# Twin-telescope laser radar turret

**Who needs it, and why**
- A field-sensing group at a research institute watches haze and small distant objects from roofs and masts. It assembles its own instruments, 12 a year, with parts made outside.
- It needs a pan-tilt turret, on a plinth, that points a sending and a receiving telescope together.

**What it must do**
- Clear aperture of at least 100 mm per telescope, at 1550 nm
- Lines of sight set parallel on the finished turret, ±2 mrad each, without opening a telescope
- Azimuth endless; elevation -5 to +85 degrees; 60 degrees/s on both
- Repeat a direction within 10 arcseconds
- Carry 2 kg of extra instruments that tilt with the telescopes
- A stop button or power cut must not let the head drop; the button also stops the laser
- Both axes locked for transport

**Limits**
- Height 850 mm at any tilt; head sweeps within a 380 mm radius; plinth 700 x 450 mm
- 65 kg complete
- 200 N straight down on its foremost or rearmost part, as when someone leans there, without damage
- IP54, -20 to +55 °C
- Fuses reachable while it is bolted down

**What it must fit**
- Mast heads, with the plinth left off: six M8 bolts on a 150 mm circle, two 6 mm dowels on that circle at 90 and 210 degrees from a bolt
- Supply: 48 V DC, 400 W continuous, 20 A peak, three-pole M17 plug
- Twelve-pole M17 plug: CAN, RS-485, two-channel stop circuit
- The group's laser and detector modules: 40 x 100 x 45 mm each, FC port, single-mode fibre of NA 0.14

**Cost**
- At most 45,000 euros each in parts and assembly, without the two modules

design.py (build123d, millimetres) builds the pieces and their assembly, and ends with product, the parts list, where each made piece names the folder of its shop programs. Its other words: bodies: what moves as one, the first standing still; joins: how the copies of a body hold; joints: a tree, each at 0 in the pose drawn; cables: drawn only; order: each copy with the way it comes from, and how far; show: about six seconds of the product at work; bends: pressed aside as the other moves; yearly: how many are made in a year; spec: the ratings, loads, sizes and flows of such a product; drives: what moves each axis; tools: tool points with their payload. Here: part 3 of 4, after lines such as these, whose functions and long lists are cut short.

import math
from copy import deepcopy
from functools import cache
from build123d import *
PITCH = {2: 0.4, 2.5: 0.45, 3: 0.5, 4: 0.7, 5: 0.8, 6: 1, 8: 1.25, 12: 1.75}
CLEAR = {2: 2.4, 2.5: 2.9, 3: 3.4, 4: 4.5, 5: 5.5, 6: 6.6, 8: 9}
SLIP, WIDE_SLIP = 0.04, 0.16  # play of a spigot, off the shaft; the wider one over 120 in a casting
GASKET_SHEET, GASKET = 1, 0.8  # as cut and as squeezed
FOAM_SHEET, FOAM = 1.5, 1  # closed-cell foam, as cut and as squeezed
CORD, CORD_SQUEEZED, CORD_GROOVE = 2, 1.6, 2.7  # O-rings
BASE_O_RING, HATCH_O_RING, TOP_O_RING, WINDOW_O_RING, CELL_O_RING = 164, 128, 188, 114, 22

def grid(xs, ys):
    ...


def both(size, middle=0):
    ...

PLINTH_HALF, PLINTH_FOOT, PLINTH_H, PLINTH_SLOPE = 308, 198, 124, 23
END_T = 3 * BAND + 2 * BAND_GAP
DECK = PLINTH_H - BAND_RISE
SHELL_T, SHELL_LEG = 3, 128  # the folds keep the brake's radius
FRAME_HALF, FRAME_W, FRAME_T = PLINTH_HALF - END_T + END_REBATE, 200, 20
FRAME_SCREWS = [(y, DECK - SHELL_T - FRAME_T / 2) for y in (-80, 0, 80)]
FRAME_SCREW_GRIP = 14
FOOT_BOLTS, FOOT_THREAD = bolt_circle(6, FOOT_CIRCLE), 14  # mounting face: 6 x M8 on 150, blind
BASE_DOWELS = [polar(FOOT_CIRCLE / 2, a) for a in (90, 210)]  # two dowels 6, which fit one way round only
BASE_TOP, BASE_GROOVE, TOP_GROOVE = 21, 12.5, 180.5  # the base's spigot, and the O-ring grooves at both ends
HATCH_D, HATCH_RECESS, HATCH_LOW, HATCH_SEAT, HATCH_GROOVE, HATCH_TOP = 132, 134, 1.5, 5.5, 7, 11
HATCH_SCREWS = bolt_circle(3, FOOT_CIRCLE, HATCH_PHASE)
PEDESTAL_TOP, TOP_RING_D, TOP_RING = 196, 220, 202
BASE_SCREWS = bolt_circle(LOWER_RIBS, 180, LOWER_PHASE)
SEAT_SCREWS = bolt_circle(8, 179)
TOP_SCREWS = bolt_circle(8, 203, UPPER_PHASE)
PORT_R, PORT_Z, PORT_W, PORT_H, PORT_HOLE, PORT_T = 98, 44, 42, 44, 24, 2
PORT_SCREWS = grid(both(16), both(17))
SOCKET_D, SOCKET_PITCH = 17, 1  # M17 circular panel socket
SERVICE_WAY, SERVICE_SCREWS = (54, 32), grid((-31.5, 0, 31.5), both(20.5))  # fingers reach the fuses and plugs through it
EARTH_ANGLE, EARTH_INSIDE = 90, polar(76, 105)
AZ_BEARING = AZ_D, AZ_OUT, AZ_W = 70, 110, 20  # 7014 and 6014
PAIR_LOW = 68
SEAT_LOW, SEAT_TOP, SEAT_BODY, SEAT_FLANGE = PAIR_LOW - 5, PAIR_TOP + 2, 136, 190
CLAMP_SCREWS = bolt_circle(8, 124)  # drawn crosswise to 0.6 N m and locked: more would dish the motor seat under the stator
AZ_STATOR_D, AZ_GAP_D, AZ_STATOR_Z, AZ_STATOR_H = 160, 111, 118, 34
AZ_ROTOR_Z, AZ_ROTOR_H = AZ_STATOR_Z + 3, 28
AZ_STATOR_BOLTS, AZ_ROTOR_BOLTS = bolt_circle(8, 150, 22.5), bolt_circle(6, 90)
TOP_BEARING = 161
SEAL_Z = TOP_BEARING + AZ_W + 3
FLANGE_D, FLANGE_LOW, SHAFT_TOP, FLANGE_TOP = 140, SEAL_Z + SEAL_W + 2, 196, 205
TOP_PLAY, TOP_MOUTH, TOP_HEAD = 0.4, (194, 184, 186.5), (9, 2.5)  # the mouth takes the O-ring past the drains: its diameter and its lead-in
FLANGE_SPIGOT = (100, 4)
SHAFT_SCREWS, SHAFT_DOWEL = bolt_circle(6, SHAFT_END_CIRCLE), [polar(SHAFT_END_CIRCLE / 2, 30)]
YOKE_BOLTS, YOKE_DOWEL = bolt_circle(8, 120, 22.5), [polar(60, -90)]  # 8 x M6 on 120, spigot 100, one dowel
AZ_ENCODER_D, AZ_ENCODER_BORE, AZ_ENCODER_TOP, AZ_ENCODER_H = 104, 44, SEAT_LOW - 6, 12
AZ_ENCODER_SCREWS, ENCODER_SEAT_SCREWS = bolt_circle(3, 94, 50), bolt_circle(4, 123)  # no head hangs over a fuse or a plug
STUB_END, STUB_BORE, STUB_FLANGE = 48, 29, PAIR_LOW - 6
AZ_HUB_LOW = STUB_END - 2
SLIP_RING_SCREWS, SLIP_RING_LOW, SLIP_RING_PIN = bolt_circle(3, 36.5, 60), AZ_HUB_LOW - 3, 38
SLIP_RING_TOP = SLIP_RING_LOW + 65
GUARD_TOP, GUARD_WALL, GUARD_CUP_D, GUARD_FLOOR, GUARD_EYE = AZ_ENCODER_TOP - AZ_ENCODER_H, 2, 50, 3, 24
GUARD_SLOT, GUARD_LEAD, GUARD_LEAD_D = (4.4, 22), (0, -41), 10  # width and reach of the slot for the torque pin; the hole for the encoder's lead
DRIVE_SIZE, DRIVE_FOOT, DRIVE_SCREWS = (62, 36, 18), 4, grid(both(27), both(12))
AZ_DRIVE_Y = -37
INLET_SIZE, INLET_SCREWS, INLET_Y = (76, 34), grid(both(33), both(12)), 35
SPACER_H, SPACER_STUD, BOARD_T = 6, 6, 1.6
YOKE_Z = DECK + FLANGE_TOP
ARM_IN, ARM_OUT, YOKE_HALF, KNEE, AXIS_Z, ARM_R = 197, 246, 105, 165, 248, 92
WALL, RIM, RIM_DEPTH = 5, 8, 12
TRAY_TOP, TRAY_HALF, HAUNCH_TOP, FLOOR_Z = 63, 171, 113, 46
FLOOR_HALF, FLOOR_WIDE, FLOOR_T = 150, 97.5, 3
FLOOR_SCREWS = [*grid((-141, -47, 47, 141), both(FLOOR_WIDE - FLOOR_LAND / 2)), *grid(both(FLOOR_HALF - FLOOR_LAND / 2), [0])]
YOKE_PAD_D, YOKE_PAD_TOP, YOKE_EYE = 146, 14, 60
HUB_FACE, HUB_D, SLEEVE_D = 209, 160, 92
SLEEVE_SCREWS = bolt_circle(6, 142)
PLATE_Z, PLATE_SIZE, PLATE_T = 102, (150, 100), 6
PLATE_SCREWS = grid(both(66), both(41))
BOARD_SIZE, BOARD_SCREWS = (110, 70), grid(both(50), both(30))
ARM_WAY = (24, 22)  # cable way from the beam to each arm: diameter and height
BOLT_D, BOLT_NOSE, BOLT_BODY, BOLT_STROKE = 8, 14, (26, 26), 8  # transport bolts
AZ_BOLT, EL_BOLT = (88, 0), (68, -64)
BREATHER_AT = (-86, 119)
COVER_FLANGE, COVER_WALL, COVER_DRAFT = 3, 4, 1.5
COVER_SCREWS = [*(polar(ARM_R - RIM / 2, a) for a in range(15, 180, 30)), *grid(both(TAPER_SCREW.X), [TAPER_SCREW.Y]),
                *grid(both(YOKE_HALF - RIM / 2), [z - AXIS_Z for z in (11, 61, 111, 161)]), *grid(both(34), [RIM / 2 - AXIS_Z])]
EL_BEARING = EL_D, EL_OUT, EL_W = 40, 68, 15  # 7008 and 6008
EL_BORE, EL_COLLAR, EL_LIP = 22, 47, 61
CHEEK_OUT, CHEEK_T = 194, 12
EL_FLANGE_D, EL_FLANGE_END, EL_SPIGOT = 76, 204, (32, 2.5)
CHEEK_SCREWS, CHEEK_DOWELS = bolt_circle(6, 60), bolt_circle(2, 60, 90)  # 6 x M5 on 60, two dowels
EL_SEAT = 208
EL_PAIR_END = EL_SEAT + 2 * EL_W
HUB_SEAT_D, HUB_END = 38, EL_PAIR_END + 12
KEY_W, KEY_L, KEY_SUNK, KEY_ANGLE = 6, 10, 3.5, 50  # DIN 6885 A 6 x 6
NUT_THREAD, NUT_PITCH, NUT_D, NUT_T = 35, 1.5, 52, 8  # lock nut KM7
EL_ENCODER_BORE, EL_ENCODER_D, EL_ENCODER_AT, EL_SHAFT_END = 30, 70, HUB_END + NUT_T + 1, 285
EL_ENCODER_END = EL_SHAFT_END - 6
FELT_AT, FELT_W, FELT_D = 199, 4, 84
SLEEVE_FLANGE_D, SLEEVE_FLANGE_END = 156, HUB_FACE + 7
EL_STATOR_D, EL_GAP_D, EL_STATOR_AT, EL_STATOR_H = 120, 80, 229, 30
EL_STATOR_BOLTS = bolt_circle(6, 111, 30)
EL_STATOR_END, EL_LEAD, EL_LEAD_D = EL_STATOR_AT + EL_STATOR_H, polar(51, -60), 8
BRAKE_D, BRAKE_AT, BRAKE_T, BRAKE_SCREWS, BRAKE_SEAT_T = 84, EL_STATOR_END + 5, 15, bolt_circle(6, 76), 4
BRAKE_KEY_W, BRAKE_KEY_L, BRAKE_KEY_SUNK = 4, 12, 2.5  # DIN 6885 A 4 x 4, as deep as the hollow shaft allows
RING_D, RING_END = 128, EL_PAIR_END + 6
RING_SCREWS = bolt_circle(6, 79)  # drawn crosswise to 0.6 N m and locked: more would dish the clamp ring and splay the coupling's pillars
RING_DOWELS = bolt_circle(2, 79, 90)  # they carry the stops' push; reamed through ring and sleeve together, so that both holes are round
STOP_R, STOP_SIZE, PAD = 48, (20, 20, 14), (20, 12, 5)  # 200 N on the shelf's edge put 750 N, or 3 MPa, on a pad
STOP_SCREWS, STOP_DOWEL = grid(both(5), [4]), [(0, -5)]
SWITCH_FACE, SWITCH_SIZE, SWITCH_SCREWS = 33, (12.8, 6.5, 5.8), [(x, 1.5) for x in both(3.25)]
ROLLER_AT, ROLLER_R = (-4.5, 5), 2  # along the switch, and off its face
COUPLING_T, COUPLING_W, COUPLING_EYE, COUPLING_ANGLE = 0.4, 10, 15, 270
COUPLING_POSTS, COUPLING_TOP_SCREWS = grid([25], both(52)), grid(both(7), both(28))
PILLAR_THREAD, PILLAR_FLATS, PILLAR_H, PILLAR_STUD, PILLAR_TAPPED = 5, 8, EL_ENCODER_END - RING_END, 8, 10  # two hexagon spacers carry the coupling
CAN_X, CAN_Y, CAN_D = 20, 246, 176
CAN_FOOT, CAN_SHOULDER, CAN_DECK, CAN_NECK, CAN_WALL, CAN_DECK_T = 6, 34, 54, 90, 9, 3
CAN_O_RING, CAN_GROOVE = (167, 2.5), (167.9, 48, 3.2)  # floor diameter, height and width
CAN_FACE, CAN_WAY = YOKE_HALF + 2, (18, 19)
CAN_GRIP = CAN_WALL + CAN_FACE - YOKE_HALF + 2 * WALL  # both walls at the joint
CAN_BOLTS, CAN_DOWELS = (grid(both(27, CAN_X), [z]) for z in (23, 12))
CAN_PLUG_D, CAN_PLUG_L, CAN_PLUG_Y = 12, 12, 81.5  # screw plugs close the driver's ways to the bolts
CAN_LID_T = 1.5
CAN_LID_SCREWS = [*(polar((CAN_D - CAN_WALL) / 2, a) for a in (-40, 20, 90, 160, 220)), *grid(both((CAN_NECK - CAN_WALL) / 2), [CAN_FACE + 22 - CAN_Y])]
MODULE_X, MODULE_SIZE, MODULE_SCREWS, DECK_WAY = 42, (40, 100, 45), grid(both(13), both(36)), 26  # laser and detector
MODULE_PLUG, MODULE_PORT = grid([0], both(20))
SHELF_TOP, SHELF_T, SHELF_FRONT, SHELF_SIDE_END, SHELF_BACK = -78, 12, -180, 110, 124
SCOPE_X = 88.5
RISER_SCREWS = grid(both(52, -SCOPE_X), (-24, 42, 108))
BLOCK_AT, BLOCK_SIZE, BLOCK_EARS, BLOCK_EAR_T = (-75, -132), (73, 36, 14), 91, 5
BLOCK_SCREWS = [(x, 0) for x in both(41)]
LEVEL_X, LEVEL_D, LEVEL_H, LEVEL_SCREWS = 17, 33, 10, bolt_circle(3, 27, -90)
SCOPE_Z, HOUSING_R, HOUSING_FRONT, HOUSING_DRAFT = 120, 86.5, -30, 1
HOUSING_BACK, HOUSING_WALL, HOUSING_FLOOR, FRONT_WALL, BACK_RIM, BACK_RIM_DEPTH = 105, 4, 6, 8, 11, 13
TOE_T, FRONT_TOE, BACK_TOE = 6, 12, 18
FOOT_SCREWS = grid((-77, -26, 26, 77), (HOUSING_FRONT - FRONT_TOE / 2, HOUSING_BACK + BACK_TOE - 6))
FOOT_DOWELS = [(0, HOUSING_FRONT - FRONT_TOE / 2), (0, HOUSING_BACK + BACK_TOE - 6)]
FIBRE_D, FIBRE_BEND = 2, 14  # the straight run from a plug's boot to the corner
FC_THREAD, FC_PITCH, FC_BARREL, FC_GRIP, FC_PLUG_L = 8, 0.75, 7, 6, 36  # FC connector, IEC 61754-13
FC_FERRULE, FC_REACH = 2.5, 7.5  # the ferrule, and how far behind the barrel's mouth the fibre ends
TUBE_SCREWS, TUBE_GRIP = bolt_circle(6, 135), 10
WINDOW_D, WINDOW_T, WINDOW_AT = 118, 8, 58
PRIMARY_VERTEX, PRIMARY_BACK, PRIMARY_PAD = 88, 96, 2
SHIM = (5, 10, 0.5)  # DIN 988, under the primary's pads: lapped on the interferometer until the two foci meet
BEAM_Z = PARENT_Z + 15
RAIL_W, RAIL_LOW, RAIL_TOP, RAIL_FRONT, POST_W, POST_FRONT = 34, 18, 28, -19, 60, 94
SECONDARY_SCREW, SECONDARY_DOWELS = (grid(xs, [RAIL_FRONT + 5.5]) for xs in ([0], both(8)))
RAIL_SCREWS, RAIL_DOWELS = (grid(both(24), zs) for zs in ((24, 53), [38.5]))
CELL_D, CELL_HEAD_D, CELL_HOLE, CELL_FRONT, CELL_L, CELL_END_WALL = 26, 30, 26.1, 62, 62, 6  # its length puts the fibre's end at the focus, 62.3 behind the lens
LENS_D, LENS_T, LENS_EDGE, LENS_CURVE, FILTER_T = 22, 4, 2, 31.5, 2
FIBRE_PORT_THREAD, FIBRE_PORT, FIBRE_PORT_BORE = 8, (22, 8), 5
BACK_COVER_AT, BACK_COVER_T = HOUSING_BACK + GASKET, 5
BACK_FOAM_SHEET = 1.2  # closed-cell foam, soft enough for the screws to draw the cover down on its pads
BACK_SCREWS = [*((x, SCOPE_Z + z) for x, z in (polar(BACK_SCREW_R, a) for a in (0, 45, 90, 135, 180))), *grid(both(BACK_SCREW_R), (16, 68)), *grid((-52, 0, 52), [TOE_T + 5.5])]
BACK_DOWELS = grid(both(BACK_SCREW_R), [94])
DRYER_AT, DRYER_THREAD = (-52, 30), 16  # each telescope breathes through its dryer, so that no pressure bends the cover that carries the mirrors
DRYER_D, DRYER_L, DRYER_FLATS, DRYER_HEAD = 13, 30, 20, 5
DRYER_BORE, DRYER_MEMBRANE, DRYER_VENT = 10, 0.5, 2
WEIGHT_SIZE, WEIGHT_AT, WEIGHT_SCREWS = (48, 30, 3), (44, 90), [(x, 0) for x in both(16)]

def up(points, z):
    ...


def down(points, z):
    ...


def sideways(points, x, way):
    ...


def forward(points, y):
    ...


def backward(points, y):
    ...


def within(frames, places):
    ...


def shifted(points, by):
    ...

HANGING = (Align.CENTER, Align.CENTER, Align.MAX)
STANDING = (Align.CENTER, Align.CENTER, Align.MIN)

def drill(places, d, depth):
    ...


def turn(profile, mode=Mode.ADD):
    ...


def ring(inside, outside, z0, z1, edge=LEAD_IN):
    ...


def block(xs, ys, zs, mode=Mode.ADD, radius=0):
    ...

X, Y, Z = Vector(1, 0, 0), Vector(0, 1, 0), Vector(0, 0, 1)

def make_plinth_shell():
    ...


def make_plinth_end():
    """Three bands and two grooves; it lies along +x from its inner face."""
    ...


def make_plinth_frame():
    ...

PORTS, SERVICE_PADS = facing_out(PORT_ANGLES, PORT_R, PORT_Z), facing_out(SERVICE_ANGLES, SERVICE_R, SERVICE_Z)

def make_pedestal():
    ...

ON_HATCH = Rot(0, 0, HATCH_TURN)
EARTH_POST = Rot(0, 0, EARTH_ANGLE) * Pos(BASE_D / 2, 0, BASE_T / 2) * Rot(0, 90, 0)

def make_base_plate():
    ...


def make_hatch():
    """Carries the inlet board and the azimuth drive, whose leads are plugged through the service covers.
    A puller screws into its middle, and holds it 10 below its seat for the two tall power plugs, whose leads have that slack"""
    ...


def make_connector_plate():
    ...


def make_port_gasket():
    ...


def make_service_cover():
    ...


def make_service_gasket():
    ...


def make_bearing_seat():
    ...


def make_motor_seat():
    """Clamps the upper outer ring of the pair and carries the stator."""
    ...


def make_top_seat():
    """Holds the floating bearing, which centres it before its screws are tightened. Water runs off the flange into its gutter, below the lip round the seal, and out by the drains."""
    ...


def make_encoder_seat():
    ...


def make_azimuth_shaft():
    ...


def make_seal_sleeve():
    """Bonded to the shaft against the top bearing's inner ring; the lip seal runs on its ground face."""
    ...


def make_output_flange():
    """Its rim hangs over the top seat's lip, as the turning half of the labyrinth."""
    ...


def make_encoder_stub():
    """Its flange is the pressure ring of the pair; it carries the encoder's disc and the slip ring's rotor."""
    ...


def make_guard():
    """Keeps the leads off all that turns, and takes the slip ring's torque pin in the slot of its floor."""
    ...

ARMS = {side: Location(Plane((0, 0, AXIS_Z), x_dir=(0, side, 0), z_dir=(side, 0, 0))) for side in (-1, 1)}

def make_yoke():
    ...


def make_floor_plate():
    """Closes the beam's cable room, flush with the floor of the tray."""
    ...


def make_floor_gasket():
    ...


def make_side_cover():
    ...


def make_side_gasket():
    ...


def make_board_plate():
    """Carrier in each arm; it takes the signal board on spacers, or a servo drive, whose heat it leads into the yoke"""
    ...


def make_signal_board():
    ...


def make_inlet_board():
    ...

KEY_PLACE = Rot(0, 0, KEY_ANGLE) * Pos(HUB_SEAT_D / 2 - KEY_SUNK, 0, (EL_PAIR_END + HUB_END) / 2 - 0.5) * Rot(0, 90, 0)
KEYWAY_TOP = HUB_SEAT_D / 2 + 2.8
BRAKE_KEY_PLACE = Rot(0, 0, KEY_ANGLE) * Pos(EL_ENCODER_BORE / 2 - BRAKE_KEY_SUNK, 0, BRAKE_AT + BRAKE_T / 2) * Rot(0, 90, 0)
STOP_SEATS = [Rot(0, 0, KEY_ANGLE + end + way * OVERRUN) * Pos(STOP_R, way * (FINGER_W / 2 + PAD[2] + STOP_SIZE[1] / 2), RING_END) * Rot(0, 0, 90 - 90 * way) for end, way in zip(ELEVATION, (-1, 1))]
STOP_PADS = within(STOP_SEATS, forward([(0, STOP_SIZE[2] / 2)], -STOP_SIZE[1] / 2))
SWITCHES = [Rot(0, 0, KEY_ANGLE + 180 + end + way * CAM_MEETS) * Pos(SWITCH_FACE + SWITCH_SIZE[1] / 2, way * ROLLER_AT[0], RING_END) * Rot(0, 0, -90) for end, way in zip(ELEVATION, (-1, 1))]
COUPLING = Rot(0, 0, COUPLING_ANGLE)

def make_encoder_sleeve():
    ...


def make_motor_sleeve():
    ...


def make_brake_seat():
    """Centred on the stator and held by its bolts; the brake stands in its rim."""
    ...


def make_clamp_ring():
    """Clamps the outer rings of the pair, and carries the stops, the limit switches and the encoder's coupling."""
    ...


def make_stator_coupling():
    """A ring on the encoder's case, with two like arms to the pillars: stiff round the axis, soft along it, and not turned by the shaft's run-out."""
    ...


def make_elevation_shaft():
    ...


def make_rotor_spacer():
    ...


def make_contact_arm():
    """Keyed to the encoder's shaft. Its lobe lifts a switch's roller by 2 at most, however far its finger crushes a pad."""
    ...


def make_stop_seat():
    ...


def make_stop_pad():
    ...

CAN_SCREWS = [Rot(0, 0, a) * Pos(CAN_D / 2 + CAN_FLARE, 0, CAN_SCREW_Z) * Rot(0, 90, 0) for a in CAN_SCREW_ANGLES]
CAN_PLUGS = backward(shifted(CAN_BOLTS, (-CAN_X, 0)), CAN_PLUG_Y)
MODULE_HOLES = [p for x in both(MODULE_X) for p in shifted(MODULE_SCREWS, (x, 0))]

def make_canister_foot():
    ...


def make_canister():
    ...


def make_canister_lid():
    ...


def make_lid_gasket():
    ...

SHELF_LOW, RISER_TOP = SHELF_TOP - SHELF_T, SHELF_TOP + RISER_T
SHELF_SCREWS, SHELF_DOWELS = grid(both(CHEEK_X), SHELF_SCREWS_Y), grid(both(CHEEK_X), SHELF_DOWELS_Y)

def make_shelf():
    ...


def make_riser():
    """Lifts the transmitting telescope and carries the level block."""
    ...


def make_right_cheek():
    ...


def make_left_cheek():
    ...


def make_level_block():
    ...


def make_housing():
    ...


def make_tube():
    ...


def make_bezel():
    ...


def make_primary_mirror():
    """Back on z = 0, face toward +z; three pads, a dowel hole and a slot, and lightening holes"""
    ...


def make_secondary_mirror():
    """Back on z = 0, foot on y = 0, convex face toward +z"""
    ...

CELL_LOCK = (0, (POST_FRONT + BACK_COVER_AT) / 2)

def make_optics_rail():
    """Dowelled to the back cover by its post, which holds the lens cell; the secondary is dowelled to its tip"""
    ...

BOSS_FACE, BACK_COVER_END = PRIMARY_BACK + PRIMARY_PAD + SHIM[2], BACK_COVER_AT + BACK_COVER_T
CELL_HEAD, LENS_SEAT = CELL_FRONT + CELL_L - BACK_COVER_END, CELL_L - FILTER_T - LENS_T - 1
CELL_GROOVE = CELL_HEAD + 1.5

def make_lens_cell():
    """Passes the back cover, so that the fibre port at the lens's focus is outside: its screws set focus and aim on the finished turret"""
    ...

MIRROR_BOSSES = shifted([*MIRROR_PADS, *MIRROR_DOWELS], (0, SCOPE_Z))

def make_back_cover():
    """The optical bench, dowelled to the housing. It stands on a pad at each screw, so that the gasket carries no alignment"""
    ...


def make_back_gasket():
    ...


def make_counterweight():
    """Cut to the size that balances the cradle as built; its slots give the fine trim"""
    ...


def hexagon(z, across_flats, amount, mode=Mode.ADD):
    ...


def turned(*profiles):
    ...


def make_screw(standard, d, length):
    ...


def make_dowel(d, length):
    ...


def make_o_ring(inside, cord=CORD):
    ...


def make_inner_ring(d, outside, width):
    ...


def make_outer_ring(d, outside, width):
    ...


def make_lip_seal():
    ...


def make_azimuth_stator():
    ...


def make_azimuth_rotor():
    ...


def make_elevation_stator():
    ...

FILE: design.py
def make_elevation_rotor():
    with BuildPart() as rotor:
        turn(ring(NUT_D + 12, EL_GAP_D - 1, EL_STATOR_AT + 2, EL_STATOR_AT + EL_STATOR_H - 2))
        turn(ring(HUB_SEAT_D, NUT_D + 14, EL_PAIR_END, HUB_END))
        block((0, KEYWAY_TOP), both(KEY_W / 2), (EL_PAIR_END, HUB_END), Mode.SUBTRACT)
    return rotor.part


AZ_HUB_D, EL_HUB_D = AZ_ENCODER_BORE + 16, EL_ENCODER_BORE + 12
EL_DISC = (EL_ENCODER_D - 12, EL_ENCODER_AT + 6, EL_ENCODER_AT + 8)
EL_HUB_SCREW = Pos(0, EL_HUB_D / 2, EL_SHAFT_END - 3) * Rot(-90, 0, 0)


def make_azimuth_encoder():
    with BuildPart() as case:
        turn(ring(AZ_HUB_D + 0.4, AZ_ENCODER_D - SLIP, AZ_ENCODER_TOP - AZ_ENCODER_H, AZ_ENCODER_TOP))
        drill(up(AZ_ENCODER_SCREWS, AZ_ENCODER_TOP), CLEAR[3], AZ_ENCODER_H)
    return case.part


def make_azimuth_encoder_hub():
    """The slip ring's screws clamp its flange to the stub."""
    with BuildPart() as hub:
        turn([(STUB_BORE, AZ_HUB_LOW), (AZ_HUB_D, AZ_HUB_LOW), (AZ_HUB_D, AZ_ENCODER_TOP - 0.5), (AZ_ENCODER_BORE, AZ_ENCODER_TOP - 0.5), (AZ_ENCODER_BORE, STUB_END), (STUB_BORE, STUB_END)])
        drill(up(SLIP_RING_SCREWS, STUB_END), CLEAR[3], STUB_END - AZ_HUB_LOW)
    return hub.part


def elevation_hub():
    turn(ring(EL_ENCODER_BORE, EL_HUB_D, EL_ENCODER_AT, EL_SHAFT_END))
    drill([EL_HUB_SCREW], 3, 10)


def make_elevation_encoder_hub():
    with BuildPart() as hub:
        elevation_hub()
        turn(ring(EL_HUB_D - 2, *EL_DISC, 0))
    return hub.part


def make_elevation_encoder():
    with BuildPart() as case:
        turn(ring(EL_HUB_D + 0.1, EL_ENCODER_D, EL_ENCODER_AT + 1, EL_ENCODER_END))
        turn(ring(EL_HUB_D, EL_DISC[0] + 0.1, EL_DISC[1] - 0.05, EL_DISC[2] + 0.05, 0), Mode.SUBTRACT)
        drill(up(COUPLING_TOP_SCREWS, EL_ENCODER_END), 3, 7)
    return case.part


def make_brake():
    with BuildPart() as case:
        turn(ring(EL_HUB_D + 1, BRAKE_D - SLIP, BRAKE_AT, BRAKE_AT + BRAKE_T))
        drill(down(BRAKE_SCREWS, BRAKE_AT), CLEAR[3], BRAKE_T)
    return case.part


def make_brake_hub():
    with BuildPart() as hub:
        elevation_hub()
        block((0, EL_ENCODER_BORE / 2 + 1.8), both(BRAKE_KEY_W / 2), (EL_ENCODER_AT, EL_SHAFT_END), Mode.SUBTRACT)
    return hub.part


def make_slip_ring_rotor():
    with BuildPart() as rotor:
        turn(ring(12, STUB_BORE - 0.2, SLIP_RING_LOW, SLIP_RING_TOP))
        turn(ring(12, AZ_ENCODER_BORE - 1, SLIP_RING_LOW, AZ_HUB_LOW))
        turn(ring(0, 20, SLIP_RING_TOP - 6, SLIP_RING_TOP, 0))
        turn(ring(0, 20, AZ_HUB_LOW + 4, SLIP_RING_TOP - 10, 0), Mode.SUBTRACT)
        drill(up(SLIP_RING_SCREWS, AZ_HUB_LOW), CLEAR[3], AZ_HUB_LOW - SLIP_RING_LOW)
    return rotor.part


def make_slip_ring_stator():
    with BuildPart() as stator:
        turn([(0, SLIP_RING_PIN - 8), (22, SLIP_RING_PIN - 8), (22, SLIP_RING_LOW - 0.1), (11.9, SLIP_RING_LOW - 0.1), (11.9, SLIP_RING_TOP - 6.1), (0, SLIP_RING_TOP - 6.1)])
        turn(ring(0, 19.9, AZ_HUB_LOW + 4.05, SLIP_RING_TOP - 10.05, 0))
        with Locations(*sideways([(0, SLIP_RING_PIN)], 0, 1)):
            Cylinder(2, GUARD_SLOT[1] - 3, align=STANDING)
    return stator.part


DRIVE_PLUGS, PLUG_H = (-14, 0, 14), 5


def make_servo_drive():
    length, width, high = DRIVE_SIZE
    with BuildPart() as drive:
        block(both(length / 2), both(width / 2), (0, DRIVE_FOOT), radius=3)
        block(both(length / 2 - 9), both(width / 2), (DRIVE_FOOT, high - PLUG_H))
        with Locations(*up(grid(DRIVE_PLUGS, [0]), high - PLUG_H)):
            Box(10, 22, PLUG_H, align=STANDING)
        drill(up(DRIVE_SCREWS, DRIVE_FOOT), CLEAR[3], DRIVE_FOOT)
    return drive.part


def make_spacer(d=3, flats=5.5, high=SPACER_H, stud=SPACER_STUD, tapped=SPACER_H - 0.5):
    with BuildPart() as spacer:
        hexagon(0, flats, high)
        Cylinder(d / 2, stud, align=HANGING)
        drill(up([(0, 0)], high), d, tapped)
    return spacer.part


def make_socket():
    return turned([(0, -14), (13, -14), (13, -8), (SOCKET_D, -8), (SOCKET_D, 0), (22, 0, 0), (22, 3), (SOCKET_D, 3), (SOCKET_D, 12), (12, 12), (12, 4), (0, 4)])


def make_earth_post():
    return turned([(0, -6), (4, -6, 0.4), (4, 0), (8, 0, 0), (8, 4), (4, 4), (4, 6), (9, 6), (9, 13), (0, 13)])


def make_bolt_case():
    with BuildPart() as case:
        turn([(BOLT_D + 0.1, -12, 0), (BOLT_NOSE, -12), (BOLT_NOSE, 0), (BOLT_BODY[0], 0, 0), (BOLT_BODY[0], BOLT_BODY[1]), (0, BOLT_BODY[1]), (0, 18), (14, 18),
              (14, 14 - BOLT_STROKE), (BOLT_D + 0.1, 14 - BOLT_STROKE, 0)])
    return case.part


def make_bolt_plunger():
    return turned([(0, -12), (BOLT_D, -12, 1), (BOLT_D, 14), (13.8, 14, 0), (13.8, 18, 0), (0, 18)])


def make_breather():
    with BuildPart() as breather:
        Cylinder(2.5, 4, align=HANGING)
        block(both(4.5), both(4.5), (0, 10), radius=1.5)
        with Locations(Pos(0, -4.5, 5.5) * Rot(90, 0, 0)):
            Cylinder(4, 10, align=STANDING)
    return breather.part


def make_key(length, width):
    with BuildPart() as key:
        with BuildSketch():
            SlotOverall(length, width)
        extrude(amount=width)
    return key.part


def make_lock_nut():
    with BuildPart() as nut:
        turn([(NUT_THREAD, 0, 0), (44, 0), (NUT_D, 2), (NUT_D, NUT_T), (NUT_THREAD, NUT_T, 0)])
        with PolarLocations(NUT_D / 2, 4):
            Box(4, 5, NUT_T, align=STANDING, mode=Mode.SUBTRACT)
    return nut.part


def make_limit_switch():
    with BuildPart() as switch:
        Box(*SWITCH_SIZE, align=STANDING)
        drill(up(SWITCH_SCREWS, SWITCH_SIZE[2]), 2.2, SWITCH_SIZE[2])
    return switch.part


def make_switch_lever():
    root, face = SWITCH_SIZE[0] / 2 - 0.5, -SWITCH_SIZE[1] / 2
    x, y = ROLLER_AT[0], face - ROLLER_AT[1]
    with BuildPart() as lever:
        with BuildSketch(Plane.XY.offset(1)):
            Polygon((root, face), (root - 1.5, face), (x, y + ROLLER_R), (x, y + ROLLER_R - 0.3), (root - 1.5, face - 0.3), (root, face - 0.3), align=None)
            with Locations((x, y)):
                Circle(ROLLER_R)
                Circle(ROLLER_R - 0.3, mode=Mode.SUBTRACT)
        extrude(amount=SWITCH_SIZE[2] - 2)
    return lever.part


def make_module():
    """The case of the pulsed laser and of the cooled detector: a plug and a fibre port on top."""
    with BuildPart() as module:
        block(both(MODULE_SIZE[0] / 2), both(MODULE_SIZE[1] / 2), (0, MODULE_SIZE[2]), radius=3)
        with Locations((*MODULE_PLUG, MODULE_SIZE[2])):
            Box(10, 22, PLUG_H, align=STANDING)
        with Locations((*MODULE_PORT, MODULE_SIZE[2])):
            Cylinder(FC_THREAD / 2, FC_BARREL, align=STANDING)
        drill(up([MODULE_PORT], MODULE_SIZE[2] + FC_BARREL), FC_FERRULE + SLIP, FC_REACH)
        drill(down(MODULE_SCREWS, 0), 3, 7)
    return module.part


LEVEL_SEAT = LEVEL_H - 2

def make_level():
    with BuildPart() as level:
        turn([(0, 0), (LEVEL_D, 0), (LEVEL_D, LEVEL_H), (20, LEVEL_H), (20, LEVEL_H - 1.5), (0, LEVEL_H - 0.5)])
        drill(up(LEVEL_SCREWS, LEVEL_H), CLEAR[2.5], LEVEL_H)
        with Locations(*[Rot(0, 0, math.degrees(math.atan2(y, x))) * Pos(LEVEL_D / 2 - 1, 0, LEVEL_SEAT) for x, y in LEVEL_SCREWS]):
            Box(9.5, 5.2, LEVEL_H, align=STANDING, mode=Mode.SUBTRACT)
    return level.part


def make_lens():
    with BuildPart() as lens:
        with BuildSketch(Plane.XZ):
            with BuildLine():
                Polyline((0, LENS_T), (0, 0), (LENS_D / 2, 0), (LENS_D / 2, LENS_EDGE))
                RadiusArc((LENS_D / 2, LENS_EDGE), (0, LENS_T), -LENS_CURVE)
            make_face()
        revolve(axis=Axis.Z)
    return lens.part


def make_fibre_port():
    d, high = FIBRE_PORT
    tail, mouth, sleeve = 1 - CELL_END_WALL, high + FC_BARREL, FC_FERRULE + SLIP
    return turned([(FIBRE_PORT_BORE, tail, 0), (FIBRE_PORT_THREAD, tail), (FIBRE_PORT_THREAD, 0), (d, 0, 0), (d, high), (FC_THREAD, high), (FC_THREAD, mouth, 0), (sleeve, mouth),
                   (sleeve, mouth - FC_REACH, 0), (FIBRE_PORT_BORE, mouth - FC_REACH)])


def make_fibre_plug():
    """Coupling nut, boot and ferrule, from the mouth of the nut."""
    tip = FC_GRIP - FC_REACH
    return turned([(FC_THREAD, 0, 0), (10, 0), (10, 10), (7, 10), (4, FC_PLUG_L), (0, FC_PLUG_L), (0, tip), (FC_FERRULE, tip, 0.3), (FC_FERRULE, FC_GRIP), (FC_THREAD, FC_GRIP)])


def make_dryer():
    """Air enters at the head's flats and passes a membrane, then the desiccant in the bore; the granules and their sieve aren't drawn"""
    with BuildPart() as dryer:
        turn([(DRYER_BORE, -DRYER_L, 0), (DRYER_D, -DRYER_L), (DRYER_D, -BACK_COVER_T), (DRYER_THREAD, -BACK_COVER_T, 0), (DRYER_THREAD, 0, 0), (DRYER_BORE, 0, 0)])
        hexagon(0, DRYER_FLATS, DRYER_HEAD)
        turn(ring(0, DRYER_BORE, DRYER_MEMBRANE, DRYER_HEAD - 1, 0), Mode.SUBTRACT)
        drill(within([Rot(0, 0, a) for a in range(30, 360, 60)], sideways([(0, DRYER_HEAD / 2)], DRYER_FLATS / 2, 1)), DRYER_VENT, (DRYER_FLATS - DRYER_BORE + DRYER_VENT) / 2)
    return dryer.part


def make_grommet(d, grip, hole):
    """For a hole of d through a wall of grip."""
    return turned([(hole, -grip - 1.2, 0), (d, -grip - 1.2), (d + 1, -grip, 0), (d, -grip), (d, 0), (d + 3, 0, 0), (d + 3, 1.2), (hole, 1.2, 0)])


def make_shaft_plug():
    lips = [(EL_BORE + over, z + k, 0) for z in (1, 6) for k, over in ((0, -0.6), (1.5, 2.4), (3, -0.6))]
    return turned([(FIBRE_D, 0, 0), (EL_BORE - 0.6, 0), *lips, (EL_BORE - 0.6, 10), (FIBRE_D, 10, 0)])


# ================================================================ where everything stands
FLOOR = Pos(0, 0, 0)
BASE = Pos(0, 0, DECK)
YOKE = Pos(0, 0, YOKE_Z)
CRADLE = YOKE * Pos(0, 0, AXIS_Z)
ENCODER_SIDE, MOTOR_SIDE = SIDES = [YOKE * ARMS[side] for side in (-1, 1)]
CAN = YOKE * Pos(CAN_X, CAN_Y, 0)
SCOPES = [CRADLE * Pos(-SCOPE_X, 0, RISER_TOP), CRADLE * Pos(SCOPE_X, 0, SHELF_TOP)]
TUBES = within(SCOPES, forward([(0, SCOPE_Z)], HOUSING_FRONT))
CELLS = within(SCOPES, forward([(0, BEAM_Z)], CELL_FRONT + CELL_L))
PLATES = within(SIDES, [Pos(0, PLATE_Z - AXIS_Z, HUB_FACE)])
COVERS = within(SIDES, [Pos(0, 0, ARM_OUT + GASKET)])
PORT_PLATES = within(within([BASE], PORTS), [Pos(0, 0, GASKET)])
SERVICE_COVERS = within(within([BASE], SERVICE_PADS), [Pos(0, 0, GASKET)])
BAY = BASE * ON_HATCH
DRIVES = [BAY * Pos(0, AZ_DRIVE_Y, HATCH_TOP), PLATES[1] * Pos(0, 0, PLATE_T)]
INLET, SIGNAL = BAY * Pos(0, INLET_Y, HATCH_TOP), PLATES[0] * Pos(0, 0, PLATE_T)
STOPS = within([ENCODER_SIDE], STOP_SEATS)
BOLTS = [YOKE * Pos(*AZ_BOLT, YOKE_PAD_TOP), MOTOR_SIDE * Pos(*EL_BOLT, HUB_FACE)]
BLOCK = CRADLE * Pos(*BLOCK_AT, RISER_TOP)
LEVELS = within([BLOCK], up(grid(both(LEVEL_X), [0]), BLOCK_SIZE[2]))
WEIGHTS = within(SCOPES, backward([WEIGHT_AT], BACK_COVER_END))
MODULES = within([CAN], up(grid(both(MODULE_X), [0]), CAN_DECK))
KEYED = Rot(0, 0, KEY_ANGLE)
FIBRE_PORTS = within(CELLS, [Rot(180, 0, 0)])
FIBRE_PLUGS = within(MODULES, up([MODULE_PORT], MODULE_SIZE[2] + FC_BARREL - FC_GRIP)) + within(FIBRE_PORTS, up([(0, 0)], FIBRE_PORT[1] + FC_BARREL - FC_GRIP))
AZ_PAIR, AZ_FLOAT = within([BASE], up([(0, 0)], PAIR_LOW) + up([(0, 0)], PAIR_LOW + AZ_W)), [BASE * Pos(0, 0, TOP_BEARING)]
EL_PAIR, EL_FLOAT = [ENCODER_SIDE * Pos(0, 0, u) for u in (EL_SEAT, EL_SEAT + EL_W)], [MOTOR_SIDE * Pos(0, 0, EL_SEAT)]

# name: (standard, diameter, length, places)
SCREWS = {
    "Plinth screw": ("ISO4762", 6, 25, [p for side in (-1, 1) for p in sideways(FRAME_SCREWS, side * (FRAME_HALF + FRAME_SCREW_GRIP), side)]),
    "Foot bolt": ("ISO4762", 8, 35, down(FOOT_BOLTS, DECK - SHELL_T - FRAME_T)),
    "Base screw": ("ISO4762", 5, 12, within([BASE], down(BASE_SCREWS, 5.5))),
    "Seat screw": ("ISO4762", 5, 16, within([BASE], up(SEAT_SCREWS, SEAT_TOP))),
    "Motor seat screw": ("ISO4762", 4, 12, within([BASE], up(CLAMP_SCREWS, AZ_STATOR_Z - 4.5))),
    "Azimuth stator bolt": ("ISO4762", 4, 40, within([BASE], up(AZ_STATOR_BOLTS, AZ_STATOR_Z + AZ_STATOR_H))),
    "Top seat screw": ("ISO7380", 4, 10, within([BASE], up(TOP_SCREWS, TOP_RING - TOP_HEAD[1]))),
    "Encoder seat screw": ("ISO4762", 4, 12, within([BASE], down(ENCODER_SEAT_SCREWS, AZ_ENCODER_TOP))),
    "Encoder screw": ("ISO4762", 3, 20, within([BASE], down(AZ_ENCODER_SCREWS, GUARD_TOP - GUARD_WALL))),
    "Port screw": ("ISO7380", 3, 8, within(PORT_PLATES, up(PORT_SCREWS, PORT_T))),
    "Service screw": ("ISO7380", 3, 8, within(SERVICE_COVERS, up(SERVICE_SCREWS, PORT_T))),
    "Earth screw": ("ISO7380", 4, 6, within([BASE], up([EARTH_INSIDE], BASE_TOP))),
    "Hatch screw": ("ISO10642", 4, 10, within([BASE], down(HATCH_SCREWS, HATCH_LOW))),
    "Drive screw": ("ISO4762", 3, 10, within(DRIVES, up(DRIVE_SCREWS, DRIVE_FOOT))),
    "Board screw": ("ISO7380", 3, 6, within([INLET], up(INLET_SCREWS, SPACER_H + BOARD_T)) + within([SIGNAL], up(BOARD_SCREWS, SPACER_H + BOARD_T))),
    "Rotor bolt": ("ISO4762", 4, 35, within([BASE], up(AZ_ROTOR_BOLTS, AZ_ROTOR_Z + AZ_ROTOR_H))),
    "Stub screw": ("ISO4762", 4, 16, within([BASE], down(SHAFT_SCREWS, STUB_FLANGE))),
    "Slip ring screw": ("ISO7380", 3, 10, within([BASE], down(SLIP_RING_SCREWS, SLIP_RING_LOW))),
    "Flange screw": ("ISO4762", 5, 16, within([BASE], up(SHAFT_SCREWS, FLANGE_TOP + FLANGE_SPIGOT[1] - 6))),
    "Yoke bolt": ("ISO4762", 6, 25, within([YOKE], up(YOKE_BOLTS, YOKE_PAD_TOP))),
    "Floor screw": ("ISO10642", 3, 8, within([YOKE], up(FLOOR_SCREWS, FLOOR_Z))),
    "Sleeve screw": ("ISO4762", 5, 14, within(SIDES, up(SLEEVE_SCREWS, SLEEVE_FLANGE_END))),
    "Ring screw": ("ISO10642", 4, 16, within([ENCODER_SIDE], up(RING_SCREWS, RING_END))),
    "Elevation stator bolt": ("ISO4762", 3, 40, within([MOTOR_SIDE], up(EL_STATOR_BOLTS, EL_STATOR_END + BRAKE_SEAT_T))),
    "Brake screw": ("ISO4762", 3, 20, within([MOTOR_SIDE], up(BRAKE_SCREWS, BRAKE_AT + BRAKE_T))),
    "Coupling screw": ("ISO4762", 3, 6, within([ENCODER_SIDE * COUPLING], up(COUPLING_TOP_SCREWS, EL_ENCODER_END + COUPLING_T))),
    "Pillar screw": ("ISO4762", PILLAR_THREAD, 8, within([ENCODER_SIDE * COUPLING], up(COUPLING_POSTS, EL_ENCODER_END + COUPLING_T))),
    "Stop screw": ("ISO4762", 4, 20, within(STOPS, up(STOP_SCREWS, STOP_SIZE[2]))),
    "Switch screw": ("ISO4762", 2, 10, within(within([ENCODER_SIDE], SWITCHES), up(SWITCH_SCREWS, SWITCH_SIZE[2]))),
    "Plate screw": ("ISO4762", 4, 12, within(PLATES, up(PLATE_SCREWS, PLATE_T))),
    "Cover screw": ("ISO7380", 3, 10, within(COVERS, up(COVER_SCREWS, COVER_FLANGE))),
    "Canister bolt": ("ISO4762", 6, 20, within([YOKE], backward(CAN_BOLTS, CAN_FACE + CAN_WALL))),
    "Canister plug": ("ISO4026", CAN_PLUG_D, CAN_PLUG_L, within([CAN], CAN_PLUGS)),
    "Canister screw": ("ISO7380", 3, 6, within([CAN], CAN_SCREWS)),
    "Lid screw": ("ISO7380", 3, 8, within([CAN], down(CAN_LID_SCREWS, CAN_FOOT - FOAM - CAN_LID_T))),
    "Module screw": ("ISO4762", 3, 8, within([CAN], down(MODULE_HOLES, CAN_DECK - CAN_DECK_T))),
    "Elevation hub screw": ("ISO4026", 3, 6, within([ENCODER_SIDE, MOTOR_SIDE * KEYED], [EL_HUB_SCREW * Pos(0, 0, -SLIP / 2)])),
    "Shelf screw": ("ISO4762", 4, 16, within([CRADLE], down(SHELF_SCREWS, SHELF_LOW + 4.5))),
    "Cheek screw": ("ISO4762", 5, 16, within(SIDES, down(CHEEK_SCREWS, CHEEK_OUT - CHEEK_T + 5))),
    "Riser screw": ("ISO4762", 4, 12, within([CRADLE], up(RISER_SCREWS, RISER_TOP - 4.5))),
    "Foot screw": ("ISO4762", 4, 12, within(SCOPES, up(FOOT_SCREWS, TOE_T))),
    "Block screw": ("ISO4762", 4, 12, within([BLOCK], up(BLOCK_SCREWS, BLOCK_EAR_T))),
    "Level screw": ("ISO4762", 2.5, 12, within(LEVELS, up(LEVEL_SCREWS, LEVEL_SEAT))),
    "Tube screw": ("ISO4762", 3, 16, within(TUBES, up(TUBE_SCREWS, TUBE_GRIP))),
    "Back screw": ("ISO7380", 4, 12, within(SCOPES, backward(BACK_SCREWS, BACK_COVER_END))),
    "Mirror screw": ("ISO4762", 5, 20, within(SCOPES, backward(MIRROR_BOSSES[:3], BACK_COVER_END))),
    "Rail screw": ("ISO7380", 4, 12, within(SCOPES, backward(RAIL_SCREWS, BACK_COVER_END))),
    "Secondary screw": ("ISO4762", 4, 12, within(SCOPES, down(SECONDARY_SCREW, RAIL_LOW + 4.5))),
    "Cell screw": ("ISO4026", 3, 12, within(SCOPES, down([CELL_LOCK], RAIL_LOW + SLIP / 2))),
    "Weight screw": ("ISO4762", 4, 10, within(WEIGHTS, up(WEIGHT_SCREWS, WEIGHT_SIZE[2]))),
}
DOWELS = {
    "Base dowel": ("ISO2338", 6, 20, within([BASE], down(BASE_DOWELS, 9))),
    "Flange dowel": ("ISO2338", 4, 16, within([BASE], up(SHAFT_DOWEL, SHAFT_TOP - 7))),
    "Yoke dowel": ("ISO2338", 6, 16, within([BASE], up(YOKE_DOWEL, FLANGE_TOP - 8))),
    "Shaft dowel": ("ISO2338", 4, 12, within(SIDES, down(CHEEK_DOWELS, CHEEK_OUT + 6))),
    "Shelf dowel": ("ISO2338", 3, 12, within([CRADLE], up([*SHELF_DOWELS, *shifted(FOOT_DOWELS, (SCOPE_X, 0))], SHELF_TOP - 6))),
    "Riser dowel": ("ISO2338", 3, 20, within([CRADLE], up(shifted(FOOT_DOWELS, (-SCOPE_X, 0)), SHELF_TOP - 6))),
    "Mirror dowel": ("ISO2338", 4, 14, within(SCOPES, forward(MIRROR_BOSSES[3:], BOSS_FACE + 6))),
    "Rail dowel": ("ISO2338", 4, 12, within(SCOPES, backward(RAIL_DOWELS, BACK_COVER_AT - 7))),
    "Secondary dowel": ("ISO2338", 3, 10, within(SCOPES, up(SECONDARY_DOWELS, RAIL_TOP - 5))),
    "Back dowel": ("ISO2338", 3, 12, within(SCOPES, backward(BACK_DOWELS, HOUSING_BACK - 6))),
    "Stop dowel": ("ISO2338", 4, 12, within(STOPS, up(STOP_DOWEL, EL_PAIR_END - RING_END))),
    "Ring dowel": ("ISO2338", 4, 16, within([ENCODER_SIDE], up(RING_DOWELS, RING_END - 16))),
    "Canister dowel": ("ISO2338", 4, 16, within([YOKE], backward(CAN_DOWELS, CAN_FACE - 8))),
}
PLACES = {
    **{name: row[3] for name, row in (SCREWS | DOWELS).items()},
    **dict.fromkeys(["Plinth shell", "Plinth frame"], [FLOOR]),
    "Plinth end": [Rot(0, 0, a) * Pos(PLINTH_HALF - END_T, 0, 0) for a in (180, 0)],
    **dict.fromkeys(["Pedestal", "Base plate", "Hatch", "Bearing seat", "Motor seat", "Top seat", "Encoder seat", "Azimuth shaft", "Seal sleeve", "Output flange", "Encoder stub", "Guard", "Azimuth stator",
                     "Azimuth rotor", "Azimuth encoder", "Azimuth encoder hub", "Slip ring stator", "Slip ring rotor"], [BASE]),
    **{name: [BASE * Pos(0, 0, z + CORD_GROOVE / 2)] for name, z in (("Base O-ring", BASE_GROOVE), ("Hatch O-ring", HATCH_GROOVE), ("Top O-ring", TOP_GROOVE))},
    "Port gasket": within(PORT_PLATES, [Pos(0, 0, -(GASKET + GASKET_SHEET) / 2)]),
    "Earth post": [BASE * EARTH_POST],
    "Connector plate": PORT_PLATES,
    "Service cover": SERVICE_COVERS,
    "Service gasket": within(SERVICE_COVERS, [Pos(0, 0, -(GASKET + GASKET_SHEET) / 2)]),
    "Data socket": [PORT_PLATES[0] * Pos(0, 0, PORT_T)],
    "Supply socket": [PORT_PLATES[1] * Pos(0, 0, PORT_T)],
    "Socket nut": PORT_PLATES,
    "Lip seal": [BASE * Pos(0, 0, SEAL_Z)],
    "7014 inner ring": AZ_PAIR, "7014 outer ring": AZ_PAIR, "6014 inner ring": AZ_FLOAT, "6014 outer ring": AZ_FLOAT,
    "7008 inner ring": EL_PAIR, "7008 outer ring": EL_PAIR, "6008 inner ring": EL_FLOAT, "6008 outer ring": EL_FLOAT,
    "Servo drive": DRIVES,
    "Spacer": within([INLET], up(INLET_SCREWS, 0)) + within([SIGNAL], up(BOARD_SCREWS, 0)),
    "Inlet board": [INLET * Pos(0, 0, SPACER_H)],
    "Signal board": [SIGNAL * Pos(0, 0, SPACER_H)],
    "Yoke": [YOKE],
    "Floor plate": [YOKE * Pos(0, 0, FLOOR_Z)],
    "Side cover": COVERS,
    "Side gasket": within(SIDES, [Pos(0, 0, ARM_OUT + (GASKET - GASKET_SHEET) / 2)]),
    "Board plate": PLATES,
    "Bolt case": BOLTS, "Bolt plunger": BOLTS,
    "Breather": [YOKE * Location(Plane((ARM_IN, *BREATHER_AT), x_dir=-Y, z_dir=-X))],
    **dict.fromkeys(["Encoder sleeve", "Clamp ring", "Elevation encoder hub"], [ENCODER_SIDE]),
    **dict.fromkeys(["Motor sleeve", "Elevation stator", "Rotor spacer", "Brake seat", "Brake"], [MOTOR_SIDE]),
    **dict.fromkeys(["Elevation encoder", "Stator coupling"], [ENCODER_SIDE * COUPLING]),
    "Coupling pillar": within([ENCODER_SIDE * COUPLING], up(COUPLING_POSTS, RING_END)),
    **dict.fromkeys(["Elevation rotor", "Brake hub"], [MOTOR_SIDE * KEYED]),
    "Contact arm": [ENCODER_SIDE * KEYED],
    "Elevation shaft": SIDES,
    "Felt ring": within(SIDES, [Pos(0, 0, FELT_AT)]),
    "Key": within(SIDES, [KEY_PLACE]),
    "Brake key": [MOTOR_SIDE * BRAKE_KEY_PLACE],
    "Lock nut": within(SIDES, [Pos(0, 0, HUB_END)]),
    "Stop seat": STOPS,
    "Stop pad": within([ENCODER_SIDE], STOP_PADS),
    **dict.fromkeys(["Limit switch", "Switch lever"], within([ENCODER_SIDE], [SWITCHES[0] * Pos(0, 0, SWITCH_SIZE[2]) * Rot(0, 180, 0), SWITCHES[1]])),  # the lobe comes from the hinge's side
    "Cable bush": within([YOKE], backward([(CAN_X, CAN_WAY[1])], CAN_FACE + CAN_WALL)),
    "Arm grommet": within(SIDES, [Pos(0, ARM_WAY[1] - AXIS_Z, ARM_IN + WALL)]),
    "Shaft plug": within(SIDES, [Pos(0, 0, EL_SHAFT_END - 18)]),
    "Floor gasket": [YOKE * Pos(0, 0, FLOOR_Z - FLOOR_T - (FOAM + FOAM_SHEET) / 2)],
    "Lid gasket": [CAN * Pos(0, 0, CAN_FOOT - (FOAM + FOAM_SHEET) / 2)],
    "Canister O-ring": [CAN * Pos(0, 0, CAN_GROOVE[1] + CAN_GROOVE[2] / 2)],
    "Canister foot": [CAN], "Canister": [CAN],
    "Canister lid": [CAN * Pos(0, 0, CAN_FOOT - FOAM - CAN_LID_T)],
    "Laser": MODULES[:1], "Detector": MODULES[1:],
    **dict.fromkeys(["Shelf", "Riser", "Left cheek", "Right cheek"], [CRADLE]),
    "Level block": [BLOCK], "Level": LEVELS,
    **dict.fromkeys(["Housing", "Optics rail", "Back cover"], SCOPES),
    "Back gasket": within(SCOPES, [Pos(0, HOUSING_BACK + (GASKET - BACK_FOAM_SHEET) / 2, 0)]),
    "Tube": TUBES, "Bezel": TUBES,
    "Window": within(TUBES, [Pos(0, 0, WINDOW_AT)]),
    "Window O-ring": within(TUBES, [Pos(0, 0, WINDOW_AT - CORD_SQUEEZED / 2)]),
    "Primary mirror": within(SCOPES, forward([(0, SCOPE_Z)], PRIMARY_BACK)),
    "Shim": within(SCOPES, forward(MIRROR_BOSSES[:3], BOSS_FACE)),
    "Secondary mirror": within(SCOPES, [Location(Plane((0, RAIL_FRONT, RAIL_TOP), x_dir=-X, z_dir=Y))]),
    "Lens cell": CELLS,
    "Cell O-ring": within(CELLS, [Pos(0, 0, CELL_GROOVE + CORD_GROOVE / 2)]),
    "Lens": within(CELLS, [Pos(0, 0, LENS_SEAT)]),
    "Wave plate": [CELLS[0] * Pos(0, 0, CELL_L - FILTER_T)],
    "Filter": [CELLS[1] * Pos(0, 0, CELL_L - FILTER_T)],
    "Fibre port": FIBRE_PORTS, "Fibre plug": FIBRE_PLUGS,
    "Dryer": within(SCOPES, backward([DRYER_AT], BACK_COVER_END)),
    "Counterweight": WEIGHTS,
}


def placed(name, piece):
    return [place * piece for place in PLACES[name]]


def screws(name):
    return placed(name, make_screw(*SCREWS[name][:3]))


def dowels(name):
    return placed(name, make_dowel(*DOWELS[name][1:3]))


if __name__ == "__main__":
    assembly = Compound(children=[
        *placed("Plinth shell", make_plinth_shell()),  # Plinth shell
        *placed("Plinth end", make_plinth_end()),  # Plinth end
        *placed("Plinth frame", make_plinth_frame()),  # Plinth frame
        *placed("Pedestal", make_pedestal()),  # Pedestal
        *placed("Base plate", make_base_plate()),  # Base plate
        *placed("Hatch", make_hatch()),  # Hatch
        *placed("Connector plate", make_connector_plate()),  # Connector plate
        *placed("Port gasket", make_port_gasket()),  # Port gasket
        *placed("Service cover", make_service_cover()),  # Service cover
        *placed("Service gasket", make_service_gasket()),  # Service gasket
        *placed("Bearing seat", make_bearing_seat()),  # Bearing seat
        *placed("Motor seat", make_motor_seat()),  # Motor seat
        *placed("Top seat", make_top_seat()),  # Top seat
        *placed("Encoder seat", make_encoder_seat()),  # Encoder seat
        *placed("Azimuth shaft", make_azimuth_shaft()),  # Azimuth shaft
        *placed("Seal sleeve", make_seal_sleeve()),  # Seal sleeve
        *placed("Output flange", make_output_flange()),  # Output flange
        *placed("Encoder stub", make_encoder_stub()),  # Encoder stub
        *placed("Guard", make_guard()),  # Guard
        *placed("Inlet board", make_inlet_board()),  # Inlet board
        *placed("Yoke", make_yoke()),  # Yoke
        *placed("Floor plate", make_floor_plate()),  # Floor plate
        *placed("Floor gasket", make_floor_gasket()),  # Floor gasket
        *placed("Side cover", make_side_cover()),  # Side cover
        *placed("Side gasket", make_side_gasket()),  # Side gasket
        *placed("Board plate", make_board_plate()),  # Board plate
        *placed("Signal board", make_signal_board()),  # Signal board
        *placed("Encoder sleeve", make_encoder_sleeve()),  # Encoder sleeve
        *placed("Motor sleeve", make_motor_sleeve()),  # Motor sleeve
        *placed("Brake seat", make_brake_seat()),  # Brake seat
        *placed("Clamp ring", make_clamp_ring()),  # Clamp ring
        *placed("Stator coupling", make_stator_coupling()),  # Stator coupling
        *placed("Elevation shaft", make_elevation_shaft()),  # Elevation shaft
        *placed("Rotor spacer", make_rotor_spacer()),  # Rotor spacer
        *placed("Contact arm", make_contact_arm()),  # Contact arm
        *placed("Stop seat", make_stop_seat()),  # Stop seat
        *placed("Stop pad", make_stop_pad()),  # Stop pad
        *placed("Canister foot", make_canister_foot()),  # Canister foot
        *placed("Canister", make_canister()),  # Canister
        *placed("Canister lid", make_canister_lid()),  # Canister lid
        *placed("Lid gasket", make_lid_gasket()),  # Lid gasket
        *placed("Shelf", make_shelf()),  # Shelf
        *placed("Riser", make_riser()),  # Riser
        *placed("Left cheek", make_left_cheek()),  # Left cheek
        *placed("Right cheek", make_right_cheek()),  # Right cheek
        *placed("Level block", make_level_block()),  # Level block
        *placed("Housing", make_housing()),  # Housing
        *placed("Tube", make_tube()),  # Tube
        *placed("Bezel", make_bezel()),  # Bezel
        *placed("Primary mirror", make_primary_mirror()),  # Primary mirror
        *placed("Secondary mirror", make_secondary_mirror()),  # Secondary mirror
        *placed("Optics rail", make_optics_rail()),  # Optics rail
        *placed("Lens cell", make_lens_cell()),  # Lens cell
        *placed("Back cover", make_back_cover()),  # Back cover
        *placed("Back gasket", make_back_gasket()),  # Back gasket
        *placed("Counterweight", make_counterweight()),  # Counterweight
        *placed("7014 inner ring", make_inner_ring(*AZ_BEARING)),  # 7014 inner ring
        *placed("7014 outer ring", make_outer_ring(*AZ_BEARING)),  # 7014 outer ring
        *placed("6014 inner ring", make_inner_ring(*AZ_BEARING)),  # 6014 inner ring
        *placed("6014 outer ring", make_outer_ring(*AZ_BEARING)),  # 6014 outer ring
        *placed("7008 inner ring", make_inner_ring(*EL_BEARING)),  # 7008 inner ring
        *placed("7008 outer ring", make_outer_ring(*EL_BEARING)),  # 7008 outer ring
        *placed("6008 inner ring", make_inner_ring(*EL_BEARING)),  # 6008 inner ring
        *placed("6008 outer ring", make_outer_ring(*EL_BEARING)),  # 6008 outer ring
        *placed("Azimuth stator", make_azimuth_stator()),  # Azimuth stator
        *placed("Azimuth rotor", make_azimuth_rotor()),  # Azimuth rotor
        *placed("Elevation stator", make_elevation_stator()),  # Elevation stator
        *placed("Elevation rotor", make_elevation_rotor()),  # Elevation rotor
        *placed("Brake", make_brake()),  # Brake
        *placed("Brake hub", make_brake_hub()),  # Brake hub
        *placed("Azimuth encoder", make_azimuth_encoder()),  # Azimuth encoder
        *placed("Elevation encoder", make_elevation_encoder()),  # Elevation encoder
        *placed("Slip ring rotor", make_slip_ring_rotor()),  # Slip ring rotor
        *placed("Slip ring stator", make_slip_ring_stator()),  # Slip ring stator
        *placed("Servo drive", make_servo_drive()),  # Servo drive
        *placed("Spacer", make_spacer()),  # Spacer
        *placed("Coupling pillar", make_spacer(PILLAR_THREAD, PILLAR_FLATS, PILLAR_H, PILLAR_STUD, PILLAR_TAPPED)),  # Coupling pillar
        *placed("Earth post", make_earth_post()),  # Earth post

        *placed("Lip seal", make_lip_seal()),  # Lip seal
        *placed("Bolt case", make_bolt_case()),  # Bolt case
        *placed("Bolt plunger", make_bolt_plunger()),  # Bolt plunger
        *placed("Breather", make_breather()),  # Breather
        *placed("Key", make_key(KEY_L, KEY_W)),  # Key
        *placed("Brake key", make_key(BRAKE_KEY_L, BRAKE_KEY_W)),  # Brake key
        *placed("Lock nut", make_lock_nut()),  # Lock nut
        *placed("Limit switch", make_limit_switch()),  # Limit switch
        *placed("Switch lever", make_switch_lever()),  # Switch lever
        *placed("Cable bush", make_grommet(CAN_WAY[0], CAN_GRIP, CAN_WAY[0] - 4)),  # Cable bush
        *placed("Arm grommet", make_grommet(ARM_WAY[0], WALL, ARM_WAY[0] - 3)),  # Arm grommet
        *placed("Shaft plug", make_shaft_plug()),  # Shaft plug
        *placed("Level", make_level()),  # Level
        *placed("Lens", make_lens()),  # Lens
        *placed("Fibre port", make_fibre_port()),  # Fibre port
        *placed("Fibre plug", make_fibre_plug()),  # Fibre plug
        *placed("Shim", turned(ring(SHIM[0] + 0.1, SHIM[1], 0, SHIM[2], 0))),  # Shim
        *placed("Dryer", make_dryer()),  # Dryer
        *placed("Azimuth encoder hub", make_azimuth_encoder_hub()),  # Azimuth encoder hub
        *placed("Elevation encoder hub", make_elevation_encoder_hub()),  # Elevation encoder hub
        *placed("Supply socket", make_socket()),  # Supply socket
        *placed("Data socket", make_socket()),  # Data socket
        *placed("Socket nut", turned(ring(SOCKET_D, 22, -4, 0, 0.3))),  # Socket nut
        *placed("Base O-ring", make_o_ring(BASE_O_RING)),  # Base O-ring
        *placed("Hatch O-ring", make_o_ring(HATCH_O_RING)),  # Hatch O-ring
        *placed("Top O-ring", make_o_ring(TOP_O_RING)),  # Top O-ring
        *placed("Canister O-ring", make_o_ring(*CAN_O_RING)),  # Canister O-ring
        *placed("Window O-ring", make_o_ring(WINDOW_O_RING)),  # Window O-ring
        *placed("Cell O-ring", make_o_ring(CELL_O_RING)),  # Cell O-ring
        *placed("Felt ring", turned(ring(EL_FLANGE_D - 0.6, FELT_D, 0, FELT_W, 0))),  # Felt ring
        *placed("Laser", make_module()),  # Laser
        *placed("Detector", make_module()),  # Detector
        *placed("Window", turned(ring(0, WINDOW_D, 0, WINDOW_T))),  # Window
        *placed("Wave plate", turned(ring(0, LENS_D, 0, FILTER_T, 0))),  # Wave plate
        *placed("Filter", turned(ring(0, LENS_D, 0, FILTER_T, 0))),  # Filter
        *screws("Plinth screw"),  # Plinth screw
        *screws("Foot bolt"),  # Foot bolt
        *screws("Base screw"),  # Base screw
        *screws("Seat screw"),  # Seat screw
        *screws("Motor seat screw"),  # Motor seat screw
        *screws("Azimuth stator bolt"),  # Azimuth stator bolt
        *screws("Top seat screw"),  # Top seat screw
        *screws("Encoder seat screw"),  # Encoder seat screw
        *screws("Encoder screw"),  # Encoder screw
        *screws("Port screw"),  # Port screw
        *screws("Service screw"),  # Service screw
        *screws("Earth screw"),  # Earth screw
        *screws("Hatch screw"),  # Hatch screw
        *screws("Drive screw"),  # Drive screw
        *screws("Board screw"),  # Board screw
        *screws("Rotor bolt"),  # Rotor bolt
        *screws("Stub screw"),  # Stub screw
        *screws("Slip ring screw"),  # Slip ring screw
        *screws("Flange screw"),  # Flange screw
        *screws("Yoke bolt"),  # Yoke bolt
        *screws("Floor screw"),  # Floor screw
        *screws("Sleeve screw"),  # Sleeve screw
        *screws("Ring screw"),  # Ring screw
        *screws("Elevation stator bolt"),  # Elevation stator bolt
        *screws("Brake screw"),  # Brake screw
        *screws("Coupling screw"),  # Coupling screw
        *screws("Pillar screw"),  # Pillar screw
        *screws("Stop screw"),  # Stop screw
        *screws("Switch screw"),  # Switch screw
        *screws("Plate screw"),  # Plate screw
        *screws("Cover screw"),  # Cover screw
        *screws("Canister bolt"),  # Canister bolt
        *screws("Canister plug"),  # Canister plug
        *screws("Canister screw"),  # Canister screw
        *screws("Lid screw"),  # Lid screw
        *screws("Module screw"),  # Module screw
        *screws("Elevation hub screw"),  # Elevation hub screw
        *screws("Shelf screw"),  # Shelf screw
        *screws("Cheek screw"),  # Cheek screw
        *screws("Riser screw"),  # Riser screw
        *screws("Foot screw"),  # Foot screw
        *screws("Block screw"),  # Block screw
        *screws("Level screw"),  # Level screw
        *screws("Tube screw"),  # Tube screw
        *screws("Back screw"),  # Back screw
        *screws("Mirror screw"),  # Mirror screw
        *screws("Rail screw"),  # Rail screw
        *screws("Secondary screw"),  # Secondary screw
        *screws("Cell screw"),  # Cell screw
        *screws("Weight screw"),  # Weight screw
        *dowels("Base dowel"),  # Base dowel
        *dowels("Flange dowel"),  # Flange dowel
        *dowels("Yoke dowel"),  # Yoke dowel
        *dowels("Shaft dowel"),  # Shaft dowel
        *dowels("Shelf dowel"),  # Shelf dowel
        *dowels("Riser dowel"),  # Riser dowel
        *dowels("Mirror dowel"),  # Mirror dowel
        *dowels("Rail dowel"),  # Rail dowel
        *dowels("Secondary dowel"),  # Secondary dowel
        *dowels("Back dowel"),  # Back dowel
        *dowels("Stop dowel"),  # Stop dowel
        *dowels("Ring dowel"),  # Ring dowel
        *dowels("Canister dowel"),  # Canister dowel
    ])


# ================================================================ the product
def named(*names):
    """Copies by name: a piece's name gives all of them, (name, a, b) those from a to b."""
    copies = []
    for name in names:
        name, first, last = name if isinstance(name, tuple) else (name, 1, len(PLACES[name])) if name in PLACES else (name, None, None)
        copies += [f"{name}-{k}" for k in range(first, last + 1)] if first else [name]
    return copies


def xyz(vector):
    return [round(v, 3) + 0 for v in vector]


def axis_of(copy):
    name, _, k = copy.rpartition("-")
    return Plane(PLACES[name][int(k) - 1]).z_dir


def put(way, travel, *names):
    return {"put": named(*names), "from": xyz(way), "travel": travel}


def fit(*names, travel=None, by_way_of=None):
    """Screws and the like, each along its own axis; by_way_of is the move that brings it there."""
    steps = {}
    for copy in named(*names):
        row = (SCREWS | DOWELS).get(copy.rpartition("-")[0])
        steps.setdefault((*xyz(axis_of(copy)), travel or row[2] + 2), []).append(copy)
    if by_way_of:
        return [{"put": copies, "path": [xyz(Vector(key[:3]) * key[3]), xyz(by_way_of)]} for key, copies in steps.items()]
    return [put(key[:3], key[3], *copies) for key, copies in steps.items()]


def first(*names):
    return {"put": named(*names)}


def made(material, finish):
    return {"material": material, "finish": finish}


def thread(male, d, pitch, start, end):
    return {"male": male, "d": d, "pitch": pitch, "from": xyz(start), "to": xyz(end)}


def bought(name, finish, grams, threads=(), **more):
    return {"bought": name, "finish": finish, "grams": grams, **({"threads": list(threads)} if threads else {}), **more}


def radial_thread(place, depth):
    return thread(False, 3, PITCH[3], place.position, (place * Pos(0, 0, -depth)).position)
